**Hand-over note: visit to the state power utility**

The utility builds its own solar fields and buys plant by tender. Its crews lift 36 kg glass modules by hand all day; people get hurt and crews are hard to find. It wants a solar module mounting robot: a battery machine that takes its modules along the row, picks them from the delivered pack and lays them on the rails. We expect 100 a year.

- Modules are 2,382 × 1,134 × 30 mm and 36 kg. Allow 100 kg at the tool, gripper included.
- Rails lie level, 1.0 to 1.8 m above ground. A module's middle may be 2.7 m from the machine's centreline.
- One module a minute, 8 hours on a charge. Battery at 48 V; overnight charging from 380 V three-phase, IEC 60309, 32 A.
- Packs hold 31 modules standing on their long edges, strapped between a wooden floor pallet and back pallet: 2,400 long, 1,200 deep, 1,340 mm high. Allow 2,000 kg. The forklift may come from either side.
- A lifted module must stay held if power fails or one line to the gripper breaks.
- Loaded, it drives at 1 km/h or more and climbs 5°, on farm soil.
- Empty weight under 7.5 t. Nothing wider than 2,550 mm on the lorry.
- Dust, rain and full sun. People work nearby, so it must stand still before anyone reaches the arm.
- The tender wants wearing parts that more than one maker sells.

The tender's ceiling is about 250,000 euros each, so it should cost us about 160,000 to make. We are a plate and sheet-metal shop with a small machining bay. At 100 a year there is no money for press tools or moulds, and twelve fitters must turn out two machines a week.

The designer's answer:

## Where the pack rides, and what carries it

The heavy things are the pack (2,000 kg) and an arm that reaches 2.7 m sideways. They need not sit on the same wheels.

| Choice | Taken | Left, and why |
|---|---|---|
| Pack | On a trailer behind a crawler | On the crawler: pack, table and cradle add 3,500 kg, and ground pressure rises from 48 to 86 kPa |
| Crawler's footing | Two rubber tracks, 300 wide, 1.53 m on the ground | Four 260 mm farm tyres: 11 kN on about 260 × 250 mm, 170 kPa |
| Trailer's footing | Bought farm axles and tyres | Driven tracks: two more hub drives and controllers, against the cost aim |
| Reach | Jointed arm | A one-stage slide across the machine: a 2.7 m stroke needs a beam longer than the 2,550 mm allowed |
| Shoulder balance | Gas-hydraulic cylinder | Counterweight: 6.0 kN m at 0.7 m is 870 kg, which takes 6.8 t past 7.5 t |
| Tipping | Rims on rollers, chain-driven | Hinge and hydraulic cylinder: the machine's only hydraulic pump |

The crawler is estimated at 4,500 kg of the 6,800 kg total.

## An arm that reaches past the rail

The shoulder stands 1,675 mm above ground and 350 mm out from the turning axis. The links are 1,350 and 1,400 mm. Wrist and gripper take 520 mm above the glass, so at 1.8 m rails the wrist is 675 mm above the shoulder. Reach there is 350 + √(2,750² − 675²) = 3,016 mm.

Link masses are estimates: lower arm 210 kg, elbow and forearm 240, wrist 80. With 100 kg at the end, the shoulder bears 10.2 kN m at full stretch, tool down. The cylinder pulls 24 kN at a 249 mm lever and takes 6.0 of that.

| Axis | Needs, kN m | Rated, kN m |
|---|---|---|
| A1, turn | 1.1 to hold on 5°; about 3,000 kg m² to swing | 5.8 |
| A2, shoulder | 10.2 − 6.0 = 4.2 | 6.86 |
| A3, elbow | 336 kg m × 9.81 = 3.3 | 5.0 |
| A4, A5 | 100 kg at 0.54 m, and the wrist's 80 kg at about 0.1 m: 0.61 | 1.29 |
| A6 | module and gripper, about 31 kg m², to 200°/s in 0.3 s: 0.36 | 0.7 |
| Pallet turn | 2,000 kg on 5°, 0.38 m off centre: 0.65 | 3.3 |
| Pallet tilt | 2,000 kg at 0.40 m, lying flat on 5°: 7.8 | 9.0 |
| Each track | 12.7 kN / 2 × 0.208 m: 1.32 | 1.5 |

Bought sealed reducers carry each next link on their own bearings, so the fitters set no bearing play. The lower arm is ductile iron with a 15 mm wall. Elbow, forearm and wrist are cast aluminium with 14 mm walls where hollow, because iron there would weigh 2.6 times as much at the arm's far end.

## Turning and tipping two tonnes

The pack's open side faces the arm, so the forklift cannot reach it there. The cradle therefore stands on a table that slews 180° clockwise and 92° the other way.

Upright modules would fall forward once their straps are cut. The cradle leans them back 20° or more, which leaves 15° on a 5° slope. The tracks stay locked until it leans back 43°, where the arm picks: on that slope a module then tips forward at 0.78 g, against 0.27 g at 20°. Whether this is enough on rough ground is to be tested.

Weight alone would not keep unstrapped modules from sliding out sideways, so a bent end stop, 200 mm high and 6 mm thick, is welded to each edge of the cradle's floor. On a 5° cross slope 31 modules push with 0.95 kN at most, which bends a stop to 32 MPa. The stops stand 2,460 mm apart and leave a pallet 30 mm on each side.
 Two rims of 760 mm radius roll on four rollers. A 16B chain lies along each rim, and a 19-tooth sprocket drives it. The ratio is 10:1, so the 60 mm cross shaft sees 900 N m, or 31 MPa on the 53 mm left at a keyway. Motor and gearbox offer 9.5 × 160 × 10 = 15 kN m before losses. Four keeper rollers inside the rims, set with 1.5 mm of play, hold the cradle down on rough ground.

At 43° of tilt, the wrist is 2.47 m from the shoulder for the last module, within the arm's 2.75 m.

## Holding glass

Eight 125 mm suction cups form two circuits. Four cups at 60 kPa hold 4 × 0.0123 m² × 60 kPa = 2.95 kN against a module's 353 N. The valves are open without current, so the tanks go on holding when power fails. By its sections the gripper weighs about 30 kg; with a module that is 66 of the 100 kg.

## Tracks, battery and following the ground

Loaded, 8,800 kg on 5° needs 7.5 kN, plus 5.2 kN of rolling drag at 6 %. The hubs give 14.4 kN at rated torque. At 115°/s they drive 1.5 km/h.

The 48 V, 400 Ah battery (220 kg) slides into the hull low between the tracks. Its 19.2 kWh allow 2.4 kW on average over 8 hours. Both pumps running take 0.8 kW, travel about 0.35 and electronics about 0.2, which leaves 1 kW for the arm, the trailer's drives and losses.

The drawbar pitches 20° each way on a hinge and ends in a ball eye, so each vehicle follows its own ground. The front axle steers 17° each way to a peg stop.

## Pieces without press tools

| Pieces | Material | Process, and what it asks |
|---|---|---|
| Hull, deck, trailer, table, cradle | S355 | Laser-cut plate and sawn tube, welded; seats milled afterwards |
| Hoods, cabinet, covers | DC01, mostly 2.5 mm | Laser and brake, powder-coated; straight bends, apart from a rolled collar and punched louvres |
| Arm base, column, lower arm | Ductile iron | Sand-cast; draft and 4 mm of stock |
| Elbow, forearm, wrist | A356 | Sand-cast; the wrist without a core |
| Roll and tool flanges | 7075-T6 | Turned |
| Gripper's beams and cup arms | 6061-T6 | Sawn tube, drilled |
| Cradle shafts | Hardened shafting | Cut to length; keyways in the drive shaft |
| Arm's jacket | Coated fabric | Shaped; zipped and sewn on |

Bought: motors, reducers, hub drives, tracks, track rollers, axles, wheels, slewing drive, pillow blocks, chains, controllers and sensors.

## Cables, fitting and service

The arm's cables and vacuum hoses run through hollow reducers at A1, A4 and A6. They lie in rolling loops round the solid ones at A2 and A3, and cross A5 in a loop along its axis. One plug feeds the trailer.

Each track frame is welded to the hull before its rollers, drive and belt go on; battery and electrics follow. The arm grows from its base outward; the jacket is closed before the gripper goes on. The trailer is built separately and coupled. For service, the middle hood parts in two halves that draw out sideways with the arm in place. The battery comes out forward after its poles are unplugged through a hatch.

## Check against the brief

| Target | Verdict |
|---|---|
| 100 kg at the tool | Every axis has margin; structure to be tested |
| 2.7 m at 1.0 to 1.8 m | Met, 3.0 m |
| Module a minute; 8 hours | To be tested: time the full cycle, and measure what arm, trailer drives and losses draw against the 1 kW left |
| 48 V; overnight charge | Met; 400 Ah at 100 A, about 4 h |
| Pack size | Met; cradle floor 2,400 × 1,225 mm |
| 2,000 kg pack | Drives have margin; structure to be tested |
| Loading from either side | Right side met: the table keeps 170 mm from the crawler, up to 7° of pitch or 12° of swing. Left side met with the vehicles within 6° of straight, hitch and steering together, and within 4° of each other's slope. Loading needs 90°, and the limit lies at 92°: there, swung 6°, the drive cover takes 1,281 of the 1,383 mm from slewing axis to scanner, 4° of slope takes 39 and the drawbar at its steepest 17, which leaves about 45 mm. Past 92° the table stays locked, as the cover would pass the scanner on the hood by about 30 mm, or 17 with the hitch pin in its middle hole, and 2° of slope alone takes 19 |
| Module stays held | Straight pull met eightfold; grip on a leaning module and holding time to be tested |
| 1 km/h | Met, 1.5 |
| 5° on farm soil | Met at 6 % drag; softer soil to be tested |
| 7.5 t; 2,550 mm | 6.8 t is an estimate without chain guards and parking brake, and leaves 0.7 t for them and for error: to be weighed. Width met: 2,472 mm over the cradle's end stops |
| Weather; people nearby | Jacket, seals, scanners and stop buttons are fitted; to be tested, with the arm's stopping time set against a walker's way in from the edge of the scanners' fields. Missed at the rim chains, which run unguarded |
| Parts from several makers | Met for cups, chain, pillow blocks and tyres; missed for the arm's reducers (would the utility accept one maker here, with spares in stock?); the rubber tracks' size is to be confirmed |
| 160,000 euros | Not costed; served by farm running gear, welded plate and sand castings |
| Two machines a week | To be tested; sealed reducers and bought running gear save fitting time |

Missed, and must change before release (the model has neither yet):
- The rim chains and sprockets run unguarded. Sheet guards must cover them, clear of the tilting cradle. Fixed sheets can reach only about 1,240 mm above ground: higher up the cradle's edge beams sweep past at up to 857 mm from the tilt axis, over chains that lie at 781 and rise to 2.3 m at the back. How to guard the chains there has to be worked out.
- The trailer has no brakes; the tracks hold it. Its rear axle needs a parking brake that holds it loaded on 5°, at some cost and weight. Its 4,300 kg pull with 3.7 kN there, which is 1.4 kN m at the wheels; drums, lever and cable have to be chosen and laid out for that.

Trade-offs I accept:
- The coupled crawler cannot turn on the spot.
- The crawler is driven onto its lorry. The hull has fork pockets, but whether they bear its 4,500 kg has to be worked out before anyone forks it.

Still open before release:
- The lower arm's shoulder drum may feed poorly in the mould, so the first casting is to be sectioned; if it shows pores, the feeders or the drum's walls must change.
- The wrist reducers locate on two pilots at once, and some in a lot may bind. Each pilot has 0.1 mm of play: either the errors in their spacing, the housing's and the reducer's together, are shown to fit within that, or the bore must be opened round the input boss, but not round the shaft seal pressed in behind it.

design.py (build123d, millimetres) builds the pieces and their assembly, and ends with product, the parts list, where each made piece names the folder of its shop programs. Its other words: bodies: what moves as one, the first standing still; joins: how the copies of a body hold; joints: a tree, each at 0 in the pose drawn; stops: copies that meet at the end of a range; loops: pins that close a linkage; couples: gears, screws, belts and cables; rolls: how it runs on the floor; cables: drawn only; order: each copy with the way it comes from, and how far; show: about six seconds of the product at work; along: threaded on before the wire is fixed; carries: the load of its use; yearly: how many are made in a year; spec: the ratings, loads, sizes and flows of such a product; drives: what moves each axis; tools: tool points with their payload. Part 1 of 8:

FILE: design.py
"""Solar module mounting robot: a rubber-tracked crawler with a jacketed six-axis arm, and a trailer that turns and tips a pallet."""

import math
from collections import defaultdict, namedtuple
from contextlib import contextmanager
from functools import cache

from build123d import *


def ring(d, count, first=0.5):
    """Spots on a bolt circle; first is the start, in pitches."""
    return [polar(d / 2, 360 * (k + first) / count) for k in range(count)]


def polar(r, degrees):
    return r * math.cos(math.radians(degrees)), r * math.sin(math.radians(degrees))


def corners(dx, dy, x=0, y=0):
    return [(x + i * dx / 2, y + j * dy / 2) for i in (-1, 1) for j in (-1, 1)]


A1, A2, A3, A4, A5, A6 = -121, -14, -14, -22, 90, 47
TILT = 43

# ISO metric threads and heads
PITCH = {3: 0.5, 5: 0.8, 6: 1, 8: 1.25, 10: 1.5, 12: 1.75, 16: 2, 20: 2.5, 24: 3}
CORE = {3: 2.5, 5: 4.2, 6: 5, 8: 6.8, 10: 8.5, 12: 10.2, 16: 14, 20: 17.5, 24: 21}
CLEAR = {3: 3.2, 5: 5.5, 6: 6.6, 8: 9, 10: 11, 12: 13.5, 16: 17.5, 20: 22, 24: 26}
CAP_HEAD = {3: 5.5, 5: 8.5, 6: 10, 8: 13, 10: 16, 12: 18, 16: 24, 20: 30}
HEX_HEAD = {6: (10, 4, 5.2), 8: (13, 5.3, 6.8), 10: (16, 6.4, 8.4), 12: (18, 7.5, 10.8), 16: (24, 10, 14.8), 20: (30, 12.5, 18), 24: (36, 15, 21.5)}  # flats, head, nut
COUNTERBORE = {12: (20, 13), 20: (33, 21)}
RIVET_HOLE, RIVET_L = {6: 9, 8: 11}, {6: 14, 8: 18}  # blind rivet nuts
SIDES = (-1, 1)
PILOT_PLAY, PRESS, LEAD_IN = 0.1, 0.06, 1
SHIM = 3  # each side of what goes into a welded fork; peeled or packed to the gap, from 1 to 5

# Crawler: x = 0 lies near its middle, +x is forward.
BODY_Y, SKIN = 900, 2.5
FRAME_Y = BODY_Y - SKIN
REAR_X, CORNER_X, SEAM_X, CABINET_X, NOSE_X, FRONT_X = -1230, -1065, -315, 765, 1650, 1912
CORNER = CORNER_X - REAR_X
DECK_Z, DECK_T = 750, 10
UNDER_DECK = DECK_Z - DECK_T
HULL_X0, HULL_X1, HULL_Y, HULL_Z, HULL_T = -1120, 750, 540, 200, 12
HULL_IN = HULL_Y - HULL_T
BULKHEAD_X = -860
BELLY_Z, BELLY_T, BELLY_X, BELLY_SCREW_Y = 145, 5, BULKHEAD_X - 50, (-450, 0, 450)  # the guard under the track motors
BELLY_FLOOR_SCREWS, BELLY_REAR_SCREWS = [(BULKHEAD_X + 45, y) for y in BELLY_SCREW_Y], [(y, HULL_Z + 30) for y in BELLY_SCREW_Y]
RAIL = (60, 120, 5)
RAIL_Z = UNDER_DECK - RAIL[1]
POCKET, POCKET_X, POCKET_Y = (140, 70, 5), (-665, 145), 890
LEDGE_Z, LEDGE_X1, RIB_T = RAIL_Z - POCKET[1], 230, 8
OUTRIGGER_X, FRONT_OUTRIGGER_X = (-1055, -900, -470, -330, -110), (450, 740)
LUG_X, LUG_Y, LUG_DROP, LUG_T = HULL_X0 - HULL_T - 50, 450, 140, 20
LUG_PLATE, LUG_PLATE_T, LUG_BOLTS = (170, 190), 10, corners(130, 150)
LUG_PLATE_Z = RAIL_Z - 2 - LUG_PLATE[1] / 2
SKIRT_Z, SKIRT_SCREW_Z = 712, 724
REAR_SCREW_X, MID_SCREW_X, CABINET_SCREW_X = (-1000, -690, -380), (-250, 225, 700), (830, 1250, 1590)
LASHING_X, LASHING_Z, LASHING_T, LASHING_EYE, LASHING_EYES = (-255, 140, 585), 682, 10, 26, [(-50, 0), (50, 0)]
RAIL_HOLE, RAIL_HOLES = 22, [(x, 695) for x in (-1030, -940, -850)]
HOOD_REAR_Z, HOOD_Z, HOOD_LEAN = 1130, 1190, 65
HOOD_SLOPE = math.degrees(math.atan2(HOOD_Z - HOOD_REAR_Z, SEAM_X - REAR_X - HOOD_LEAN))
REAR_LEAN = math.degrees(math.atan2(HOOD_LEAN, HOOD_REAR_Z - DECK_Z - 1))
BOW, BOW_L, BOW_X, BOW_POST_Y, RIDGE_L, TAPE_T, TAPE_GAP = (80, 30, 3), 1770, (SEAM_X + 15, CABINET_X - 43), 860, 140, 4, 3
BOW_SCREWS, BOW_TOP, RIDGE_X = [(15, s * y) for s in SIDES for y in (330, 800)], HOOD_Z - TAPE_GAP, BOW_X[1] - (BOW[0] + RIDGE_L) / 2
BOW_POST = (40, 40, 4)
HOOD_PLUG_X, HOOD_PLUG_Y, REAR_PLUGS, PLUG_D = (-30, 515), 830, [(70, s * 830) for s in SIDES], 25
SCANNER_AT, SERVICE_PANEL_AT, SERVICE_PANEL_SCREWS = (0, 185), (15, 75), [(s * 32, 0) for s in SIDES]
SCANNER_FLANGE, WEDGE_T = (136, 64), 8
LID, LID_FROM_EDGE = (620, 1300), 400
UPSTAND, UPSTAND_FRAME, LID_EDGE = (20, 12), (580, 1260), 13  # the frame's sizes hold for the middle of its bars
LID_Z, LONG_ROW, SHORT_ROW = UPSTAND[1] + TAPE_GAP, [UPSTAND_FRAME[1] * k / 6 for k in range(-3, 4)], [s * 100 for s in SIDES]
LID_SCREWS = [(s * UPSTAND_FRAME[0] / 2, y) for s in SIDES for y in LONG_ROW] + [(x, s * UPSTAND_FRAME[1] / 2) for s in SIDES for x in SHORT_ROW]
COLLAR_R, COLLAR_H, HOOD_SEAM, SEAM_STEM = 310, 20, 2, 2.7  # round the arm, under the jacket's skirt
SENSOR_BOX_AT, SENSOR_BOX_SCREWS = (-20, 0), [(-125, 0), (125, 0)]
CABINET_KNEE_Z, CABINET_EAVE, CABINET_TOP, ROOF_Y = 1400, (1010, 1815), 1942, 700
ROOF_X = CABINET_X + (CABINET_EAVE[0] - CABINET_X) * (CABINET_TOP - CABINET_KNEE_Z) / (CABINET_EAVE[1] - CABINET_KNEE_Z)
DOOR, DOOR_AT = (660, 800), (1280, 1220)
DOOR_GAP, DOOR_SEAL, DOOR_SWING, HINGE_D, HINGE_H, HINGE_FLAG, HINGE_Z, LATCH_D = 4, (15, 6), {-1: 143, 1: 178}, 16, 50, 22, 280, 14
DOOR_Y, DOOR_STUD_AT, ROOF_STUD_AT, STUD_L, STUD_FLANGE = BODY_Y + DOOR_GAP, (-250, 200), (1400, -150), 18, 2
VENT, VENT_AT, VENT_LOUVRE, VENT_PITCH, VENT_ROWS = (440, 350), (-70, -195), (380, 16, 8), 36, 8
HANDLE_AT, HANDLE_SCREWS = (220, 0), [(0, -55), (0, 55)]
STOP_AT, STOP_DISC_T, PANEL_AT, PANEL_SCREWS = (-950, 900), 2, (-690, 897), corners(225, 110)
EXTINGUISHER_AT, EXTINGUISHER_SCREWS = (1085, 770), [(-90, 65), (90, 65)]
LIDAR_AT, ANTENNA_AT, CHIN_LIDAR_AT, FOOT_SCREWS = (1510, 0), (1200, 600), (1620, 800), [(-56, 0), (56, 0)]
INLET_AT, ISOLATOR_AT, NOSE_STOP_AT, INLET_SCREWS = (400, 1100), (-250, 1200), (600, 1300), corners(80, 80)

# Undercarriage
GAUGE, TRACK_W, CARCASS, LUG, HORN, TRACK_LINKS = 1450, 300, 25, 22, 30, 59
TRACK_T = CARCASS + LUG
TRACK_PITCH, CORD, SPROCKET_TEETH = 72.5, CARCASS / 2, 18  # the track keeps its pitch at its steel cords, so the sprocket's pitch circle lies there
SPROCKET_X, SPROCKET_R, SPROCKET_T, TOOTH = -983, round(SPROCKET_TEETH * TRACK_PITCH / math.tau - CORD), 25, 18
IDLER_X, IDLER_R = 545, 168
SPROCKET_Z, IDLER_Z = SPROCKET_R + TRACK_T, IDLER_R + TRACK_T
ROLLER_R, ROLLER_X = 75, [-720 + 200 * k for k in range(6)]
ROLLER_Z = ROLLER_R + TRACK_T
CARRIER_X, CARRIER_Z, CARRIER_R, CARRIER_W = -245, 377, 60, 42
BEAM_X0, BEAM_X1, BEAM_Z0, BEAM_Z1, BEAM_W, BEAM_T = -765, 610, 95, 327, 220, 8
BEAM_IN = (GAUGE - BEAM_W) / 2
ROLLER_SHAFT_L, CARRIER_FORK = BEAM_W - 2 * SHIM, CARRIER_W + 2 * SHIM
STUB, STUB_X, STUB_Z = (200, 100, 8), (-610, -250, 110, 470), 270
STUB_L, BRACE_L, BRACE_R = BEAM_IN - HULL_T - HULL_Y, 140, 104
HUB_D, HUB_CIRCLE, DRIVE_CIRCLE, DRIVE_BOLTS = 200, 228, 290, 8
SPROCKET_SEAT = (BEAM_W - SPROCKET_T) / 2
SLIDE_X0, SLIDE_H, SLIDE_T, GUIDE_X, GUIDE_L, SLIDE_PLAY = 330, 70, 20, 450, 300, 2
GUIDE_Z = [IDLER_Z + k * (SLIDE_H + SLIDE_T) / 2 + SLIDE_PLAY * (k > 0) for k in SIDES]
IDLER_SHAFT, SLIDE_NOSE, BRIDGE_H, BRIDGE_T, BRIDGE_SCREW_PITCH, HORN_WAY = 40, 45, 45, 40, 22, 104  # the idler draws back 75 without meeting a roller or the beam
SPRING_WALL_X, SPRING_WALL_T, TENSIONER_Z = -15, 25, 228
RECOIL_D, RECOIL_WIRE, RECOIL_COILS, RECOIL_PITCH, RECOIL_CAP = 100, 22, 10, 27, 12  # the tensioner's spring, caged at its preload

# What stands under the covers: length, width, height, and places on the deck
GEAR = {
    "Track controller": ((230, 180, 90), [(-900, -620), (-900, 620)]),
    "Vacuum pump": ((300, 160, 190), [(-620, -250), (-620, 250)]),
    "Vacuum tank": ((520, 200, 215), [(-100, -720), (-100, 720)]),
    "Arm controller": ((520, 560, 680), [(1230, 520)]),
    "Inverter": ((520, 380, 560), [(1230, 20)]),
    "Charger": ((220, 340, 160), [(1720, 450)]),
    "Distribution box": ((220, 400, 300), [(1720, -250)]),
    "Converter": ((160, 120, 70), [(1720, 120)]),
    "Vision computer": ((220, 200, 90), [(1370, -420)]),
    "Vehicle controller": ((200, 270, 50), [(1370, -670)]),
    "Safety controller": ((140, 250, 90), [(1700, -582)]),
}
BOARD, BOARD_AT, BOARD_HOLES, STANDOFF_H = (130, 80, 1.6), (1090, -740), corners(120, 70) + [(0, -35), (0, 35)], 12
TERMINALS = [(-44, -30), (-26, -30), (30, -30), (-46, 30), (-30, 30), (-14, 30), (30, 30)]  # supply, computer, vehicle controller, safety controller, two fans, gripper
BOARD_COVER, BOARD_COVER_SCREWS = (150, 100, 75), corners(172, 80)
BATTERY, BATTERY_SCREWS = (800, 680, 300), [(y, z) for y in (-375, 375) for z in (40, 150, 260)]
SOCKET_Y, SOCKET_Z = 80, 565
DECK_WAYS, BATTERY_WAY, WAY_D = [(SPROCKET_X, y) for y in (-200, 200, SOCKET_Y)], (680, -80), 100
BATTERY_LEADS = {"plus": (20, -30), "minus": (20, 30), "CAN": (6, 0)}  # diameter, and place across the grommet
TRAILER_LEADS = {"power": (20, -30), "CAN": (6, -4), "stop": (7, 9), "hitch": (6, 20), "earth": (6, 34)}
POLE_WELL, POLE_H = (140, 100, 60), 35  # in the battery's top, under the deck
HATCH, HATCH_AT, HATCH_T, HATCH_LAP = (360, 180), (BATTERY_WAY[1], 425), 5, 30  # by which the poles are unplugged
HATCH_SCREWS = [(i * (HATCH[0] - HATCH_LAP) / 2, k * (HATCH[1] - HATCH_LAP) / 2) for i in (-1, 0, 1) for k in SIDES]
FAN_AT, HOOD_FAN_AT, FAN_D, FAN_H, FAN_SCREWS = (1090, -430), (-630, 650), 160, 70, corners(196, 196)
EARTH_AT, EARTH_T, EARTH_SCREWS = (1330, -250), 8, [(-75, 0), (75, 0)]
COAMING = 40  # keeps water on the deck out of the cabinet

ARM_X, SEAT_Z, SEAT_T, SEAT_W, PEDESTAL_W, PEDESTAL_T = 100, 1000, 40, 800, 740, 20
SEAT_STOCK, PEDESTAL_RIB = 5, 200
SHOULDER_X, SHOULDER_Z, LOWER_ARM, FOREARM, WRIST = 350, 675, 1350, 1400, 240
STOCK, DRAFT, RECESS = 4, 2, 6
Reducer = namedtuple("Reducer", "d pilot spigot flange height out case_bolts out_bolts bore offset wall pinion")  # bolts: circle, count, thread
BASE_GEAR = Reducer(570, 490, 10, 50, 130, 460, (520, 12, 16), (400, 8, 20), 100, 175, 44, 40)
SHOULDER_GEAR = Reducer(395, 320, 10, 50, 130, 300, (360, 12, 16), (240, 8, 20), 0, 0, 50, 40)
ELBOW_GEAR = Reducer(325, 265, 10, 46, 110, 245, (298, 12, 12), (190, 8, 16), 0, 0, 50, 40)
HOLLOW_GEAR = Reducer(260, 210, 8, 25, 62, 180, (236, 8, 10), (140, 6, 12), 60, 110, 45, 24)
BEND_GEAR = HOLLOW_GEAR._replace(bore=0, offset=0)
Servo = namedtuple("Servo", "square pilot circle bolt flange shaft nose stack brake encoder key end")  # end: the thread in the shaft's end
MAIN_SERVO = Servo(180, 114.3, 200, 12, 18, 35, 70, 205, 55, 40, 10, 10)
WRIST_SERVO = Servo(130, 110, 145, 8, 12, 22, 40, 150, 45, 35, 6, 8)
SLEW_SERVO = Servo(80, 70, 90, 6, 8, 19, 35, 100, 35, 28, 6, 6)
PINION_PLAY = 0.03  # the input gears come bored G7, to slide on the motors' h6 shafts (ISO 286)
END_THREAD, PINION_SCREW = 20, {MAIN_SERVO: (45, 30), WRIST_SERVO: (30, 16)}  # its length, and what it clamps
MAIN_SEAL, WRIST_SEAL, SEAL_W = (46, 62, 16), (32, 42, 24), 7  # DIN 3760: shaft, bore, and the depth of that bore
INPUT_BOSS_L, O_RING_SQUEEZE, GREASE_THREAD = 16, 0.2, 10
BASE_D, BASE_H, BASE_FOOT, BASE_CIRCLE, BASE_BOLTS = 780, 200, 35, 710, 8
BASE_ROOM = [(212, BASE_H + STOCK), (214, 160), (266, 136), (272, -STOCK)]
TURNTABLE_D, TURNTABLE_Z = 580, BASE_H + BASE_GEAR.height
CLAMP_HOLES = {"seat": corners(660, 660), "eye": [(-150, -35), (-150, 35), (-250, 0)], "base top": ring(456, 8), "base foot": ring(750, 8, 0.25), "turntable": ring(530, 4), "lower arm": corners(560, 90, 680), "elbow": corners(310, 220),
               "column": [(-290, 30), (-520, 10), (-290, -130), (-520, -130), (-160, -195)]}  # screwed to the mill's table by these
COLUMN_FOOT = TURNTABLE_Z + BASE_GEAR.wall - SHOULDER_Z
COLUMN_MID, COLUMN_HALF, COLUMN_PARTING, SHOULDER_SEAT, TRUNNION_FACES = -15, 30, 5, 55, (-55, 65)
COLUMN_FEET, COLUMN_FEET_Z, FOOT_T, COLUMN_DOWELS, DOWEL = (102, 255), (-118, 98), 32, (-170, 170), 12
COLUMN_BOLTS = [(s * x, y) for s in SIDES for x in (125, 232) for y in (-75, 95)]  # on the turntable
DOWEL_SLOT = (DOWEL + PILOT_PLAY, 22, 14)  # width, depth, length: one dowel places the column, and the other only clocks it
TRUNNION, CRANK, BALANCER_Y, TRUNNION_D, TRUNNION_BUSH, CRANK_PIN, CRANK_SEAT, CRANK_COLLAR = 680, 260, 110, 70, 85, 60, 68, 70
TRUNNION_BUSH_L, EYE_D, EYE_BUSH, EYE_W, CRANK_ACCESS, CRANK_ACCESS_AT = 45, 50, 60, 40, 42, polar(CRANK, 180 - A2)
ARM_FACE, WASHER_T = SHOULDER_SEAT + SHOULDER_GEAR.height, 8
ELBOW_SEAT, HUB_WALL, ARM_BACK, ARM_MID, ARM_WALL = 105, 40, 222, 110, 15
ELBOW_FACE = ELBOW_SEAT + ELBOW_GEAR.height - ARM_FACE
ARM_HUBS = [(0, 0, SHOULDER_GEAR, 296), (LOWER_ARM, ELBOW_FACE, ELBOW_GEAR, 244)]  # place, face, reducer, window
LOWER_ARM_ROWS = [(30, -205, 205, 26, 204), (150, -188, 198, 28, 204), (300, -168, 184, 32, 203), (470, -149, 166, 37, 202), (650, -135, 149, 42, 201),
                  (820, -130, 140, 46, 200), (980, -136, 141, 49, 201), (1120, -150, 151, 52, 202), (1230, -163, 163, 53, 203), (1325, -172, 172, 54, 204)]
ROLL_SEAT, ROLL_BOSS, ROLL_MOTOR_X, ELBOW_WINDOW, LIGHT_WALL = 420, 274, -205, 256, 14
ELBOW_RIM, ELBOW_RIM_Z = 22, -139
ELBOW_ROWS = [(-200, -200, 130, -100, 90), (-150, -210, 178, -116, 94), (-70, -215, 200, -122, 94), (60, -213, 202, -124, 94), (180, -196, 182, -127, 96),
              (270, -174, 158, -130, 116), (340, -158, 144, -132, 128), (412, -150, 140, -132, 132)]
ROLL_FLANGE_D, ROLL_FLANGE_T, ROLL_BOLTS, ROLL_SPIGOT, FOREARM_FLANGE = 270, 30, (236, 8, 12), 100, 22
FOREARM_X0 = ROLL_SEAT + HOLLOW_GEAR.height + ROLL_FLANGE_T - FOREARM
BEND_FACE, BELT_SPAN, PULLEY_D, BELT_W, BEND_MOTOR_SEAT, BELT_COVER_Y = 118, 290, 70, 25, 207, 288
BEND_SEAT = BEND_FACE + BEND_GEAR.height
BELT_FLOOR = BEND_SEAT + BEND_GEAR.wall
PULLEY_Y, JOCKEY_Y, JOCKEY_AT, JOCKEY_D, JOCKEY_H, BELT_T = BELT_FLOOR + 2, 11, (30, -18), 38, 39, 3.5
JOCKEY_PIVOT = (-BELT_SPAN / 2 - JOCKEY_AT[0], JOCKEY_Y - JOCKEY_AT[1])
KEY_WAY_D, KEY_WAYS = 25, [(y, z) for y, z in ring(*ROLL_BOLTS[:2]) if y < -abs(z)]  # for a straight driver, where the forearm swells over its screws
ROLL_KEY, ROLL_KEY_SEAT = (6, 6, 25), 7.5  # DIN 6885
BELT_COVER_SCREWS = [(x, z) for x in (0, -BELT_SPAN / 2, -BELT_SPAN) for z in (-72, 72)]
FOREARM_ROWS = [(-880, -80, 80, -80, 80), (-830, -82, 80, -81, 81), (-760, -118, 80, -92, 92), (-670, -196, 72, -112, 112), (-590, -254, 36, -128, 128), (-510, -279, -50, -139, 139),
                (-440, -282, -156, -144, 144), (-390, -282, -204, -146, 146), (-340, -282, -214, -147, 147), (-10, -282, -214, -147, 147)]
TOOL_FLANGE_D, TOOL_FLANGE_T, TOOL_BOLTS, TOOL_PILOT, TOOL_DOWEL = 200, 20, (160, 6, 10), 100, 10  # ISO 9409-1-160-6-M10
TOOL_DOWEL_AT, TOOL_PILOT_DEPTH, TOOL_CLOCK = polar(TOOL_BOLTS[0] / 2, 30), 8, 15  # TOOL_CLOCK turns the reducer's screws clear of the dowel and the bolts
TWIST_SEAT = WRIST - TOOL_FLANGE_T - HOLLOW_GEAR.height
WRIST_WALL, PINION_WAY, LOOP_Y = 22, 37, -63
BRACKET_T, BRACKET_X, BRACKET_W, BRACKET_FOOT, FOREARM_BRACKET_H, WRIST_BRACKET_H, BRACKET_TAB, BRACKET_RISE = 4, 78, 84, (40, 62), 222, 72, 50, 20  # they carry the harness clips at A5

# Jacket: each pouch has an outline round circles (x, y, r), and rows (height, x0, x1, y0, y1) to which that outline is drawn in.
CLOTH, JACKET_SEAM = 2, 164
SKIRT_POUCH = [(0, 0, 430)], [(0, -430, 430, -430, 430), (60, -418, 418, -418, 418), (120, -372, 372, -372, 372), (175, -312, 312, -312, 312), (200, -240, 240, -240, 240)]
TURRET_POUCH = [(-5, 75, 270), (0, -270, 150), (640, -330, 90), (700, 60, 150)], [
    (0, -275, 850, -420, 345), (130, -274, 830, -415, 315), (260, -264, 770, -410, 262), (390, -205, 640, -400, 200), (470, -165, 540, -390, 160), (500, -110, 470, -360, 110)]
ARM_POUCH = [(0, 0, 275), (LOWER_ARM, 0, 260), (60, 225, 135), (-30, 190, 125)], [
    (0, -275, 1610, -275, 360), (130, -274, 1606, -272, 358), (230, -264, 1592, -260, 345), (300, -210, 1545, -210, 270), (335, -120, 1460, -120, 160)]
ELBOW_POUCH = [(-400, -130, 110), (0, 0, 255), (520, 0, 175), (-370, 90, 125)], [
    (0, -510, 695, -255, 255), (150, -505, 690, -250, 255), (290, -485, 670, -236, 246), (390, -440, 560, -205, 190), (430, -340, 330, -125, 120)]
SLEEVE_POUCH = [(-945, 0, 150), (-560, -160, 160), (-130, -160, 160), (-130, 0, 150)], [
    (0, -1095, 30, -320, 150), (70, -1090, 25, -316, 143), (130, -1070, 15, -308, 122), (170, -960, 0, -288, 85), (190, -760, -40, -240, 30)]
SKIRT_H, SKIRT_HEM, SLEEVE_END, ELBOW_CUFF_X, ELBOW_OPENING, STRAP_W = 165, 200, -330, ROLL_SEAT + 38, 470, 12
HARNESS_ANGLES, HARNESS_R = (55, 115), (264, 214)  # where the harness leaves the lower arm, about A2 and about A3
HARNESS_AT, CLIP_D, CLIP_AT, CLIP_EAR = polar(HARNESS_R[0], HARNESS_ANGLES[0]), 40, (32, 22), 3
ARM_CLIPS, CLIP_LUG, ELBOW_CLIP, ELBOW_TOP = [(260, 215), (700, 175), (1130, 180)], 12, (189, 224), ELBOW_ROWS[2][4]  # ELBOW_CLIP: radius and angle
CLIP_LUG_T = 17  # near the arm's wall, so that both freeze together

# Gripper
MODULE, MODULE_PITCH, STACKED = (2382, 1134, 30), 31.5, 31
ADAPTER, GRIP_BEAM, GRIP_BEAM_L, GRIP_BEAM_Y, ADAPTER_BOLT_X = (300, 330, 20), (40, 80, 4), 1900, 140, 120
CUP_ARM, CUP_ARM_L, CUP_X, CUP_Y, CUP_D, CUP_Z = (40, 40, 4), 840, (-900, -300, 300, 900), 380, 125, 280
CUP_ARM_Z, ACCESS = ADAPTER[2] + GRIP_BEAM[1], 20  # screws clamp the walls that touch, and are reached through the far ones
BOOM, BOOM_Y0, MAST_Y, MAST_W, MAST_T, MAST_FOOT = (80, 40, 4), -170, 550, 130, 8, 72
MAST_BOLTS = [(s * 20, MAST_Y - 48) for s in SIDES]
CAMERA_HOOD, CAMERA_HOOD_T, CAMERA_HOOD_Y0, CAMERA_HOOD_Z, CAMERA_Y = (190, 420, 55), 4, 440, -95, 795
CAMERA_SCREWS, VALVE_X, VALVE_SCREWS = [(-45, CAMERA_Y), (45, CAMERA_Y)], 520, (-65, 65)

# Trailer: x = 0 lies on the slewing axis.
HITCH_X, HITCH_HOLES, HITCH_Z, HITCH_D, JAW_T, TONGUE_T, HITCH_SWING = -1275, (-200, 0, 200), 440, 40, 20, 25, (-32, 51)  # free until the vehicles themselves meet
DRAWBAR_X, TONGUE_L, TONGUE_R, JAW_GAP, JAW_PLAY, PIN_BOLT_Z = 1350, 280, 58, 66, 28, -131
BALL_D, BALL_RACE, BALL_RACE_W, BALL_NECK, HITCH_ROCK = 60, 68, 22, 46, 14
PITCH_X, PITCH_Z, PITCH_PIN, PITCH_BUSH, EAR_T, DRAWBAR_SWING, STOP_BAR = 790, 400, 30, 38, 25, 20, 20  # the drawbar's hinge
HITCH_BAR, HITCH_PIN = (680, 30, TONGUE_T + 2 * JAW_PLAY), HITCH_D - 0.8
TYRE_D, TYRE_W, RIM_D, WHEEL_Y, STUD_CIRCLE, STUDS = 740, 260, 389, 770, 205, 6  # 10.0/75-15.3
REAR_AXLE_X, FRONT_AXLE_X, AXLE_Z, AXLE_BAR = -550, 505, TYRE_D / 2, 70
CHASSIS_X0, CHASSIS_X1, CHASSIS_Y, CHASSIS_Z = -970, 850, 540, 750
TOP_RAIL, LOW_RAIL, LOW_RAIL_L, LOW_RAIL_Z, POST = (100, 50, 4), (100, 80, 4), 860, 560, (60, 80, 4)
DRAW_TUBE = (*LOW_RAIL[:2], 8)  # drawbar and low crosses; the wall bears 230 kN from a drawbar lug
UNDER_CHASSIS, OVER_LOW_RAIL = CHASSIS_Z - TOP_RAIL[1], LOW_RAIL_Z + LOW_RAIL[1]
CROSS_X, POST_X, BOGIE_CROSS = (-920, -640, -400, 400, 800), (-935, -700, -145), 320
SPRING_L, SPRING_W, EYE_Z, SPRING_PACK, SPRING_BOLTS, HANGER_T = 760, 60, 465, 40, corners(100, 84), 10
SPRING_SEAT, CLAMP_T, SPRING_SLEEVE, SPRING_TAIL = AXLE_BAR / 2 + 15, 12, SPRING_W + 1, 140
HANGER_GAP = SPRING_SLEEVE + 2 * SHIM
STEER, STEER_OUTER, STEER_INNER, PEG_R, PEG_D, RING_PLATE_T = 17, (600, 6), (440, 8), 390, 40, 12
HITCH_SENSOR_Y, HITCH_STUD_X, STEER_SENSOR_Y, INCLINOMETER_Y, INCLINOMETER_H, WIRE_SENSOR_H, LEAD_WAY = 100, -200, 200, -150, 32, JAW_GAP, 12
STEER_STUD_Y = 400  # stays to one side of its sensor, so the wire pays out steadily from lock to lock
SLEW_OUTER, SLEW_INNER, SLEW_BOLTS, SLEW_PLATE_T, SLEW_H, WORM_X = 960, 760, 12, 20, 85, 470
SLEW_FOOT_BOLTS, WORM_Z, WORM_END = ring(SLEW_OUTER, SLEW_BOLTS)[1:-1], 42, 230
SLEW_Z = CHASSIS_Z + SLEW_PLATE_T
SLEW_STOCK, SLEW_FACES, SLEW_CLAMPS = 2, [(0, 0, 565), (WORM_X, 320, 110)], corners(480, 1090)  # faced after welding, under the drive and its motor
TABLE_PLATE_T, TABLE_BEAM, TABLE_X, TABLE_Y, BEARING_Y, TABLE_SIDE_Y, PAD_T = 12, (100, 150, 4), 700, 935, 490, 750, 20
TABLE_Z = SLEW_Z + SLEW_H + TABLE_PLATE_T
PAD_Z = TABLE_Z + TABLE_BEAM[1] + PAD_T
BLOCK_H, BLOCK_BOLTS, SHAFT_D, KEY, LONG_KEY, KEY_DEPTH = 70, 184, 60, (18, 11, 50), (18, 11, 125), 7  # UCP 212; DIN 6885
SHAFT_Z, INSERT_SCREW = PAD_Z + BLOCK_H, (0, 28)
TILT_Z, RIM_R, RIM_T, RIM_Y0, CHEEK_Y, CHEEK_T, SUPPORT_R, KEEPER_R = 1735, 760, 12, 560, 690, 10, 87.8, 45  # at this roller radius the chain's plates lie on the rim
SHAFT_X = math.sqrt((RIM_R + SUPPORT_R) ** 2 - (TILT_Z - SHAFT_Z) ** 2)
KEEPER_GAP, KEEPER_Y, KEEPER_POST_T, KEEPER_COLLAR, KEEPER_STUD, KEEPER_FOOT_T = 1.5, RIM_Y0 - 5, 25, 35, 30, 25  # each gap is set by the stud's eccentric collar
KEEPER_ORBIT, TILT_ENDS, TILT_STOP = RIM_R - RIM_T - KEEPER_R - KEEPER_GAP, (-2, 92), (CHEEK_Y - CHEEK_T - RIM_Y0, 40, 70)
KEEPER_X = math.sqrt(KEEPER_ORBIT ** 2 - (TILT_Z - SHAFT_Z) ** 2)
SHAFT_ANGLE = math.degrees(math.atan2(SHAFT_Z - TILT_Z, -SHAFT_X)) % 360
SUPPORT_Y0, SUPPORT_Y1, BUSH_D = 523, 640, 70
CHAIN_Y, CHAIN_PITCH, CHAIN_ROLLER, CHAIN_TEETH, CHAIN_LINKS = 665, 25.4, 15.88, 19, (-29, 46)  # ISO 606 16B-1
PINION_R = CHAIN_PITCH / 2 / math.sin(math.pi / CHAIN_TEETH)
CHAIN_R = RIM_R + SUPPORT_R - PINION_R
CHAIN_STEP = 2 * math.degrees(math.asin(CHAIN_PITCH / 2 / CHAIN_R))
CHAIN_PINS = [SHAFT_ANGLE - TILT + CHAIN_STEP * k for k in range(CHAIN_LINKS[0], CHAIN_LINKS[1] + 1)]
ANCHOR_ANGLE, ANCHOR_H = CHAIN_PINS[0] - CHAIN_STEP / 2, 23
DRAW_BOLT, DRAW_EYE_L, DRAW_BOLT_L, CHAIN_LUG, CHAIN_LUG_T = 12, 20, 120, (60, 90), 25  # from the chain's last pin; takes up 40, or 2 % of wear
RIM_ANGLES, SWITCH_SCREWS = (119, 335), [(-32, 0), (32, 0)]
DOG_SPACER_D, DOG_SPACER_L, SWITCH_GAP, SWITCH_H = 20, 15, 6, 45  # each dog stands off its cheek, which stays beyond the switch's range
COVER_X0, COVER_STEP_X, COVER_X1, COVER_Y0, COVER_Y1, COVER_Z, COVER_LOW_Z, COVER_R = -665, -245, 30, 945, 1197.5, 1238, 1160, 30
SHELF_T, SHELF_X0, GEARBOX_Y, COVER_BAR, COVER_BAR_Y = 12, COVER_X0 + 3, 1060, (620, 20, 30), 55 - COVER_Y1
SHELF_Z, COVER_FOOT_Z, TABLE_WAY_Z, TABLE_WAY = TABLE_Z + 8 + SHELF_T, TABLE_Z - 22, TABLE_Z + 40, 25
TILT_MOTOR_AT = (300, -50)
GEARBOX_BOLTS, COVER_SCREW_X = corners(320, 190, 90), (-600, -320, -40)
COVER_LOUVRE, COVER_LOUVRES = (62, 12, 6), [(y, 24 * k - 80) for y in (-45, 45) for k in range(9)]
TAIL_PLATE_Y, TAIL_PLATE, TAIL_PLATE_SCREWS, REAR_BEAM_HOLES = 380, (370, 70), corners(345, 45), (130, 720)
TRAILER_BOX_Y, TRAILER_BOX_SCREWS = 120, (0, 240)
TRAILER_STOP_X, TRAILER_STOP_SCREWS = -860, [(-45, 0), (45, 0)]

# Cradle: from the tilt axis, x runs along its floor and z up its back.
CRADLE_Y, CRADLE_T, BACK_X, FLOOR_Z, BACK_TOP, FLOOR_END = 1200, 6, -345, -300, 940, 880
BACK_OUT, FLOOR_OUT = BACK_X - CRADLE_T, FLOOR_Z - CRADLE_T
BACK_BEAM_Z, FLOOR_BEAM_X, EDGE_BEAM = 735, 690, (70, 12)
WING_RIB_AT, WING_SLOT_AT, WING_SLOT, WING_SLOT_Y, WING_RIB_T = (-30, 230, 490), (-160, 90, 355, 610), (370, 100), 975, 20
GUSSET_Y, SPINE_Y, SPINE, EDGE_BAR = (-1194, -480, 480, 1194), (-440, 0, 440), (100, 50, 3), (22, 8)
TIE, BACK_TIES, FLOOR_TIES, TIE_HOLES, CORNER_TUBE = (200, 100, 4), (-110, 320), (300,), (-580, -290, 0, 290, 580), (100, 100, 4)
BACK_PALLET, FLOOR_PALLET, GUARD_T = (1235, 110), (1090, 100), 3
END_STOP, END_STOP_X, END_STOP_GAP = (1000, 200, 6), 255, 30  # length, height and thickness; its middle; the pallet's play on each side


# Features. Those that give nothing back act on the open BuildPart.

WAYS = {"+X": (1, 0, 0), "-X": (-1, 0, 0), "+Y": (0, 1, 0), "-Y": (0, -1, 0), "+Z": (0, 0, 1), "-Z": (0, 0, -1)}
ALONG = {"+X": "+Y", "-X": "-Y", "+Y": "-X", "-Y": "+X", "+Z": "+X", "-Z": "+X"}
OUT = {-1: "-Y", 1: "+Y"}
CUT, CENTRE, FLIP = Mode.SUBTRACT, [(0, 0)], Rot(180, 0, 0)


def on(x=0, y=0, z=0, up="+Z", along=None):
    """A work plane; an upright one has its y pointing up."""
    return Plane((x, y, z), x_dir=WAYS[along or ALONG[up]], z_dir=WAYS[up])


def at(*where, **ways):
    return on(*where, **ways).location


def shifted(spots, x, y=0):
    return [(u + x, v + y) for u, v in spots]


def outline(points, radius=0):
    """A polygon's face; a third number rounds that corner."""
    turn = sum(a[0] * b[1] - a[1] * b[0] for a, b in zip(points, points[1:] + points[:1]))
    points, ends = points[::1 if turn > 0 else -1], []
    for before, (x, y, *own), after in zip(points[-1:] + points[:-1], points, points[1:] + points[:1]):
        p, r = Vector(x, y), own[0] if own else radius
        u, v = (Vector(before[:2]) - p).normalized(), (Vector(after[:2]) - p).normalized()
        half = math.radians(u.get_angle(v)) / 2
        ends.append([p + u * (r / math.tan(half)), p + (u + v).normalized() * (r / math.sin(half) - r), p + v * (r / math.tan(half))] if r else [p])
    edges = []
    for a, b in zip(ends, ends[1:] + ends[:1]):
        edges += [Edge.make_three_point_arc(*a)] if len(a) > 1 else []
        edges += [Edge.make_line(a[-1], b[0])] if a[-1] != b[0] else []
    return Sketch([Face(Wire(edges))])


def oblong(length, width, radius=0, x=0, y=0):
    with BuildSketch(mode=Mode.PRIVATE) as sketch:
        with Locations((x, y)):
            RectangleRounded(length, width, radius) if radius else Rectangle(length, width)
    return sketch.sketch


def wrap(circles, grow=0):
    """The face inside a band drawn round circles (x, y, r), given anticlockwise."""
    circles = [(Vector(x, y), r + grow) for x, y, r in circles]
    if len(circles) == 1:
        return Face(Wire.make_circle(circles[0][1], Plane(circles[0][0])))
    pairs = list(zip(circles, circles[1:] + circles[:1]))
    normals = [math.degrees(math.atan2((b - a).Y, (b - a).X) - math.acos((r - s) / (b - a).length)) for (a, r), (b, s) in pairs]
    edges = []
    for k, ((a, r), (b, s)) in enumerate(pairs):
        start, sweep = normals[k - 1], (normals[k] - normals[k - 1]) % 360
        edges.append(Edge.make_three_point_arc(*[a + Vector(polar(r, start + sweep * f)) for f in (0, 0.5, 1)]))
        edges.append(Edge.make_line(a + Vector(polar(r, normals[k])), b + Vector(polar(s, normals[k]))))
    return Face(Wire(edges))


def prism(sketch, z0, z1, plane=Plane.XY, mode=Mode.ADD):
    extrude(plane.offset(z0) * sketch, z1 - z0, dir=plane.z_dir, mode=mode)


def block(x0, x1, y0, y1, z0, z1, radius=0, mode=Mode.ADD):
    prism(oblong(abs(x1 - x0), abs(y1 - y0), radius, (x0 + x1) / 2, (y0 + y1) / 2), z0, z1, mode=mode)


def pattern(sketch, spots):
    """Copies of a sketch at (x, y) or (x, y, degrees)."""
    return Sketch([Location((*spot[:2], 0), spot[2] if len(spot) > 2 else 0) * face for spot in spots for face in sketch.faces()])


def round_about(sketch, count, first=0):
    return pattern(sketch, [(0, 0, 360 * (k + first) / count) for k in range(count)])


def rod(d, z0, z1, spots=CENTRE, plane=Plane.XY, mode=Mode.ADD):
    prism(pattern(wrap([(0, 0, d / 2)]), spots), z0, z1, plane, mode)


def bore(d, z0, z1, spots=CENTRE, plane=Plane.XY):
    rod(d, z0, z1, spots, plane, CUT)


def key_outline(key):
    width, _, length = key
    return wrap([(s * (length - width) / 2, 0, width / 2) for s in SIDES])


def hexagon(flats):
    return outline(ring(flats / math.cos(math.pi / 6), 6, 0))


def turned(points, spots=CENTRE, plane=Plane.XY, mode=Mode.ADD):
    """Revolves (r, z) points about the plane's normal."""
    solid = Solid.revolve((Plane.XZ * outline(points)).face(), 360, Axis.Z)
    add([plane.location * Pos(*spot) * solid for spot in spots], mode=mode)


def tapped(size, depth, spots, plane):
    """Blind tapped holes below a plane, drilled three pitches deeper."""
    r, floor = CORE[size] / 2, depth + 3 * PITCH[size]
    turned([(0, 0), (size / 2, 0), (size / 2, -depth), (r, -depth), (r, -floor), (0, -floor - 0.36 * r)], spots, plane, CUT)


def seat(d, depth, plane, spots=CENTRE):
    """A pilot recess below a plane, with its lead-in."""
    turned([(0, 0), (d / 2 + LEAD_IN, 0), (d / 2, -LEAD_IN), (d / 2, -depth), (0, -depth)], spots, plane, CUT)


def pad(circles, root, tip, plane=Plane.XY, mode=Mode.ADD, draft=DRAFT):
    """A cast boss or pocket: the circles hold at its root, and it narrows toward its tip."""
    shrink = abs(tip - root) * math.tan(math.radians(draft))
    if len(circles) == 1:
        x, y, r = circles[0]
        return turned([(0, root), (r, root), (r - shrink, tip), (0, tip)], [(x, y)], plane, mode)
    loft([plane.offset(root) * wrap(circles), plane.offset(tip) * wrap(circles, -shrink)], ruled=True, mode=mode)


def lying_pad(d, root, tip, plane, spot=(0, 0)):
    """A cast boss whose axis lies in the parting: its ends fall away from it for draft."""
    fall = math.copysign(d * math.tan(math.radians(1.3)), tip - root)
    with BuildPart() as boss:
        rod(d, root, tip, [spot], plane)
        prism(outline([(0, root), (d, root + fall), (d, tip - fall), (0, tip), (-d, tip - fall), (-d, root + fall)]), spot[0] - d, spot[0] + d, Plane(plane.location * Plane.YZ.location), Mode.INTERSECT)
    add(boss.part)


def box_tube(size, length):
    """Hollow section (width, height, wall) along x, about its middle."""
    width, height, wall = size
    prism(oblong(width, height, 2 * wall) - oblong(width - 2 * wall, height - 2 * wall, wall), -length / 2, length / 2, Plane.YZ)


def clipped(points, origin, inward):
    kept = []
    for a, b in zip(points, points[1:] + points[:1]):
        u, v = (a - origin).dot(inward), (b - origin).dot(inward)
        kept += [a] * (u >= 0) + ([a + (b - a) * (u / (u - v))] if u * v < 0 else [])
    return kept


def folded(flats, t, grows, radius=None):
    """Bent sheet from the sharp corners of its flats, each sharing an edge with an earlier one; the first flat's metal lies toward grows."""
    flats, radius, bends = [[Vector(p) for p in flat] for flat in flats], radius or 1.5 * t, []
    sides = lambda flat: list(zip(flat, flat[1:] + flat[:1]))
    normal = lambda flat: sum((a.cross(b) for a, b in sides(flat)), Vector()).normalized()
    if normal(flats[0]).dot(Vector(WAYS[grows])) < 0:
        flats[0].reverse()
    for k, flat in enumerate(flats[1:], 1):
        i, a, b = next((i, a, b) for i in range(k) for a, b in sides(flats[i]) if a in flat and b in flat)
        if (a, b) in sides(flat):
            flat.reverse()
        bends.append((i, k, a, (b - a).normalized()))
    normals, arcs = [normal(flat) for flat in flats], []
    for i, k, a, edge in bends:
        angle = math.atan2(normals[i].cross(normals[k]).dot(edge), normals[i].dot(normals[k]))
        back = (radius + t * (angle < 0)) * math.tan(abs(angle) / 2)
        starts = [(n, a + way * back, way) for n, way in ((i, normals[i].cross(edge)), (k, edge.cross(normals[k])))]
        for n, start, way in starts:
            flats[n] = clipped(flats[n], start, way)
        arcs.append((starts, edge, angle))
    solids = [Solid.extrude(Face(Wire.make_polygon(flat)), n * t) for flat, n in zip(flats, normals)]
    for starts, edge, angle in arcs:
        spans = [[(p - start).dot(edge) for p in flats[n] if abs((p - start).dot(way)) < 1e-6] for n, start, way in starts]
        up, start = normals[starts[0][0]], starts[0][1]
        a, b = start + edge * max(map(min, spans)), start + edge * min(map(max, spans))
        axis = Axis(a - up * radius, edge) if angle > 0 else Axis(a + up * (radius + t), -edge)
        solids.append(Solid.revolve(Face(Wire.make_polygon([a, b, b + up * t, a + up * t])), abs(math.degrees(angle)), axis))
    add(solids)


def pouch_rings(pouch, folds, depth, levels):
    """Rings of points over a jacket pouch, from its rim to its crown, with slanting folds."""
    circles, rows = pouch
    rim, count, rings = wrap(circles).outer_wire(), 4 * folds, []
    box = rim.bounding_box()
    spots = [rim.position_at(k / count) - box.min for k in range(count)]
    for level in range(levels + 1):
        i, f = divmod(level / levels * (len(rows) - 1), 1)
        z, x0, x1, y0, y1 = [u + (v - u) * f for u, v in zip(rows[int(i)], rows[min(int(i) + 1, len(rows) - 1)])]
        smooth = [Vector(x0 + (x1 - x0) * p.X / box.size.X, y0 + (y1 - y0) * p.Y / box.size.Y, z) for p in spots]
        rise, points = z / rows[-1][0], []
        for k, p in enumerate(smooth):
            turn = 2 * math.pi * k / count
            wave = math.sin(folds * turn + 1.8 * math.sin(5 * turn) + 2.5 * rise * math.sin(3 * turn + 1))
            hollow = depth * (1 + wave) / 2 * (0.7 + 0.3 * math.sin(4 * turn + 2)) * min(1, 3 * rise)
            points.append(p - (smooth[(k + 1) % count] - smooth[k - 1]).cross(Vector(0, 0, 1)).normalized() * hollow)
        rings.append(points)
    return rings


def lining(rings):
    """The same rings, one cloth further in."""
    normals = [[Vector() for _ in points] for points in rings]
    for i in range(len(rings) - 1):
        for k in range(len(rings[i])):
            for flat in (((i, k - 1), (i, k), (i + 1, k)), ((i, k - 1), (i + 1, k), (i + 1, k - 1))):
                for turn in range(3):
                    a, b, c = [rings[m][n] for m, n in flat[turn:] + flat[:turn]]
                    normals[flat[turn][0]][flat[turn][1]] += (b - a).cross(c - a).normalized() * (b - a).get_angle(c - a)
    inner = [[p - n.normalized() * CLOTH for p, n in zip(*pair)] for pair in zip(rings, normals)]
    for i, z in ((0, rings[0][0].Z), (-1, rings[-1][0].Z - CLOTH)):
        inner[i] = [Vector(p.X, p.Y, z) for p in inner[i]]
    return inner


def pouch_cloth(rings):
    add(creased(lining(rings), rings), clean=False)


def creased(*skins):
    """The solid inside one row of rings, or between two that begin side by side, as flats between creases."""
    flats = [skin[-1] for skin in skins] + [skins[0][0]] * (len(skins) == 1)
    for rings in [*skins, [skin[0] for skin in skins]]:
        for a, b in zip(rings, rings[1:]):
            flats += [flat for k in range(len(a)) for flat in ((a[k - 1], a[k], b[k]), (a[k - 1], b[k], b[k - 1]))]
    return Solid(Shell([Face(Wire.make_polygon(flat)) for flat in flats]))


def sculpted(rows, radius, mid=0, wall=0):
    """A link's body swept along x through rows (x, y0, y1, z0, z1), drafted from the parting at mid; with wall, the room inside it."""
    sections, lean, r = [], math.tan(math.radians(DRAFT)), radius - wall
    for k, (x, *sizes) in enumerate(rows):
        a, b = rows[max(k - 1, 0)], rows[min(k + 1, len(rows) - 1)]
        y0, y1, z0, z1 = [v + wall * math.hypot(1, (b[i] - a[i]) / (b[0] - a[0])) * (1 if i % 2 else -1) for i, v in enumerate(sizes, 1)]
        low, high = lean * (mid - z0), lean * (z1 - mid)
        sections.append((Plane.YZ.offset(x) * outline([(y0, mid), (y0 + low, z0, r), (y1 - low, z0, r), (y1, mid), (y1 - high, z1, r), (y0 + high, z1, r)])).face())
    faces = [sections[0], sections[-1]]
    for a, b in zip(sections, sections[1:]):
        for e, f in zip(a.edges(), b.edges()):
            faces.append(Face.extrude(e, f @ 0 - e @ 0) if e.geom_type == GeomType.CIRCLE else Face(Wire.make_polygon([e @ 0, e @ 1, f @ 1, f @ 0])))
    add(Solid(Shell(faces)))


def barrel(r, z0, z1, edge, mid, x):
    """A joint's cast drum, drafted from the parting at mid, with bevelled edges."""
    lean = math.tan(math.radians(DRAFT))
    turned([(0, z0), (r - edge, z0), (r - lean * (mid - z0), z0 + edge), (r, mid), (r - lean * (z1 - mid), z1 - edge), (r - edge, z1), (0, z1)], [(x, 0)])


def ridged(u0, u1, plane):
    """Trims to u0..u1 along the plane's x, with draft from the parting at z = 0."""
    drop = 400 * math.tan(math.radians(DRAFT))
    prism(outline([(u0, 0), (u0 + drop, -400), (u1 - drop, -400), (u1, 0), (u1 - drop, 400), (u0 + drop, 400)]), -1000, 1000, plane, Mode.INTERSECT)


def plate(sketch, t, **hole_sets):
    """A flat piece; hole_sets are (diameter, spots)."""
    with BuildPart() as part:
        prism(sketch, 0, t)
        for d, spots in hole_sets.values():
            bore(d, 0, t, spots)
    return part.part


def tube(size, length):
    with BuildPart() as part:
        box_tube(size, length)
    return part.part


def both_sides(half):
    """An outline from its half on one side of the x axis."""
    return half + [(x, -y, *r) for x, y, *r in half[::-1] if y]


# Crawler hull

def make_hull_side():
    height, motor_z, keel = UNDER_DECK - HULL_Z, SPROCKET_Z - HULL_Z, BELLY_Z + 1 - HULL_Z
    with BuildPart() as part:
        prism(outline([(HULL_X0, keel), (BELLY_X - 2, keel, 12), (BELLY_X - 2 - keel, 0), (HULL_X1, 0), (HULL_X1, 390, 40), (FRONT_X - 60, height - 35), (FRONT_X - 60, height), (HULL_X0, height)]), 0, HULL_T)
        prism(wrap([(SPROCKET_X, motor_z, 89), (SPROCKET_X, keel, 50)]), 0, HULL_T, mode=CUT)
        prism(pattern(oblong(POCKET[0] + 1, POCKET[1] + 1, 10), [(x, LEDGE_Z + (POCKET[1] + 1) / 2 - HULL_Z) for x in POCKET_X]), 0, HULL_T, mode=CUT)
    return part.part

def make_hull_floor():
    return plate(oblong(HULL_X1 - BULKHEAD_X, 2 * HULL_IN), HULL_T, guard=(10, shifted(BELLY_FLOOR_SCREWS, -(HULL_X1 + BULKHEAD_X) / 2)))


def make_belly_guard():
    rear, ramp, half = HULL_X0 - HULL_T, BELLY_X + HULL_Z - BELLY_Z, HULL_Y + 10
    section = [(ramp + 65, HULL_Z), (ramp, HULL_Z), (BELLY_X, BELLY_Z), (rear, BELLY_Z), (rear, HULL_Z + 55)]
    with BuildPart() as part:
        folded([[(x, y, z) for y, x, z in flat] for flat in strip(section, -half, half)], BELLY_T, "-Z")
        bore(CLEAR[10], HULL_Z - BELLY_T, HULL_Z, BELLY_FLOOR_SCREWS)
        bore(CLEAR[10], rear - BELLY_T, rear, BELLY_REAR_SCREWS, Plane.YZ)
    return part.part


def make_bulkhead():
    height = UNDER_DECK - HULL_Z - HULL_T
    return plate(oblong(2 * HULL_IN, height, y=height / 2) - oblong(500, 140, 60, y=height - 130), HULL_T)


def hatch_opening():
    return oblong(HATCH[0] - 2 * HATCH_LAP, HATCH[1] - 2 * HATCH_LAP, 20)


def make_hull_front():
    height = UNDER_DECK - HULL_Z - HULL_T
    return plate(oblong(2 * HULL_IN, height, y=height / 2) - oblong(BATTERY[1] + 10, 2 * BATTERY[2] + 10, 8) - Pos(*HATCH_AT) * hatch_opening(), HULL_T,
                 battery=(10, BATTERY_SCREWS), hatch=(6, shifted(HATCH_SCREWS, *HATCH_AT)))


def make_pole_hatch():
    return plate(oblong(*HATCH, 12), HATCH_T, screws=(CLEAR[6], HATCH_SCREWS))


def make_hull_rear():
    height, spot = UNDER_DECK - HULL_Z, (-SOCKET_Y, SOCKET_Z - HULL_Z)
    return plate(oblong(2 * HULL_Y + 40, height, y=height / 2), HULL_T, socket=(60, [spot]), screws=(6, shifted(INLET_SCREWS, *spot)), guard=(10, shifted(BELLY_REAR_SCREWS, 0, -HULL_Z)),
                 lead=(LEAD_WAY + 4, [(-HITCH_SENSOR_Y, HITCH_Z + TONGUE_T / 2 - HULL_Z)]), lugs=(12, [bolt for s in SIDES for bolt in shifted(LUG_BOLTS, s * LUG_Y, LUG_PLATE_Z - HULL_Z)]))


def gear_bolts(names):
    """Where the feet of these boxes are bolted down."""
    return [spot for name in names for x, y in GEAR[name][1] for spot in corners(GEAR[name][0][0] + 36, GEAR[name][0][1] - 40, x, y)]


def make_deck():
    shape = outline(both_sides([(REAR_X, CORNER - FRAME_Y), (CORNER_X, -FRAME_Y, 12), (CABINET_X, -FRAME_Y)]))
    return plate(shape, DECK_T, cables=(WAY_D, [*DECK_WAYS, BATTERY_WAY]), air=(FAN_D, [HOOD_FAN_AT]), fan=(6, shifted(FAN_SCREWS, *HOOD_FAN_AT)), boxes=(8, gear_bolts(list(GEAR)[:3])))


def make_cabinet_floor():
    shape = outline(both_sides([(0, -FRAME_Y), (NOSE_X - CABINET_X - 1, -FRAME_Y, 12), (FRONT_X - CABINET_X - 1, -ROOF_Y)]))
    holes = dict(air=(FAN_D, [FAN_AT]), fan=(6, shifted(FAN_SCREWS, *FAN_AT)), earth=(6, shifted(EARTH_SCREWS, *EARTH_AT)),
                 boxes=(8, gear_bolts(list(GEAR)[3:])), board=(3, shifted(BOARD_HOLES, *BOARD_AT)), cover=(6, shifted(BOARD_COVER_SCREWS, *BOARD_AT)),
                 lidars=(6, [spot for s in SIDES for spot in shifted(FOOT_SCREWS, CHIN_LIDAR_AT[0], s * CHIN_LIDAR_AT[1])]), leads=(20, [(CHIN_LIDAR_AT[0], s * CHIN_LIDAR_AT[1]) for s in SIDES]))
    return plate(shape, DECK_T, **{name: (d, shifted(spots, -CABINET_X)) for name, (d, spots) in holes.items()})


RAIL_X = (CORNER_X + 5 + CABINET_X) / 2


def make_deck_rail():
    with BuildPart() as part:
        box_tube(RAIL, CABINET_X - CORNER_X - 5)
        bore(RIVET_HOLE[6], -RAIL[0] / 2, RAIL[0] / 2, [(x - RAIL_X, SKIRT_SCREW_Z - RAIL_Z - RAIL[1] / 2) for x in REAR_SCREW_X + MID_SCREW_X], Plane.XZ)
        for d, spots in ((LASHING_EYE, [eye for x in LASHING_X for eye in shifted(LASHING_EYES, x, LASHING_Z)]), (RAIL_HOLE, RAIL_HOLES)):
            bore(d, -RAIL[0] / 2, RAIL[0] / 2, shifted(spots, -RAIL_X, -RAIL_Z - RAIL[1] / 2), Plane.XZ)
    return part.part


SILL, SILL_X = (30, 30, 3), (CABINET_X + NOSE_X - 10) / 2


def make_cabinet_sill():
    with BuildPart() as part:
        box_tube(SILL, NOSE_X - 10 - CABINET_X)
        bore(RIVET_HOLE[6], -SILL[0] / 2, SILL[0] / 2, [(x - SILL_X, SKIRT_SCREW_Z - UNDER_DECK + SILL[1] / 2) for x in CABINET_SCREW_X], Plane.XZ)
    return part.part


def make_bumper():
    return tube(RAIL, 2 * (FRAME_Y - CORNER - 6))


def make_corner_plate():
    return plate(oblong(CORNER * math.sqrt(2) - 2, RAIL[1]) - oblong(16, 56, 7.5, y=2), RIB_T, drain=(16, [(0, -42)]))


def make_fork_pocket():
    return tube(POCKET, 2 * POCKET_Y)


def make_ledge():
    return plate(outline([(HULL_X0, 0), (LEDGE_X1, 0), (LEDGE_X1, POCKET_Y - HULL_Y), (CORNER_X, POCKET_Y - HULL_Y), (HULL_X0, POCKET_Y - HULL_Y + HULL_X0 - CORNER_X)]), RIB_T)


def outrigger(foot):
    inner, rail = FRAME_Y - RAIL[0] - HULL_Y, -RAIL[1]
    return plate(outline([(0, 0), (inner, 0), (inner, rail), (POCKET_Y - HULL_Y, rail), *foot]), RIB_T)


def make_outrigger():
    return outrigger([(POCKET_Y - HULL_Y, LEDGE_Z - UNDER_DECK), (0, LEDGE_Z - UNDER_DECK)])


def make_front_outrigger():
    return outrigger([(POCKET_Y - HULL_Y, -135), (POCKET_Y - HULL_Y - 110, -265, 20), (0, -265)])


def make_lashing_plate():
    """Doubles the rail's wall where a lashing hook goes through it."""
    return plate(outline([(-110, 28), (-80, -28), (80, -28), (110, 28)], 5), LASHING_T, eyes=(LASHING_EYE, LASHING_EYES))


def make_tow_lug():
    root = 50 - LUG_PLATE_T
    return plate(outline([(-50, -2), (-50, -190, 50), (root, -190), (root, -2)]), LUG_T, eye=(40, [(0, -LUG_DROP)]))


def make_lug_plate():
    return plate(oblong(*LUG_PLATE, 10), LUG_PLATE_T, bolts=(CLEAR[12], LUG_BOLTS))


def make_hitch_jaw():
    root = HULL_X0 - HULL_T - HITCH_X
    return plate(outline(both_sides([(-60, -260, 50), (JAW_GAP, -350), (root, -350)])), JAW_T, pins=(HITCH_D, [(0, y) for y in HITCH_HOLES]))
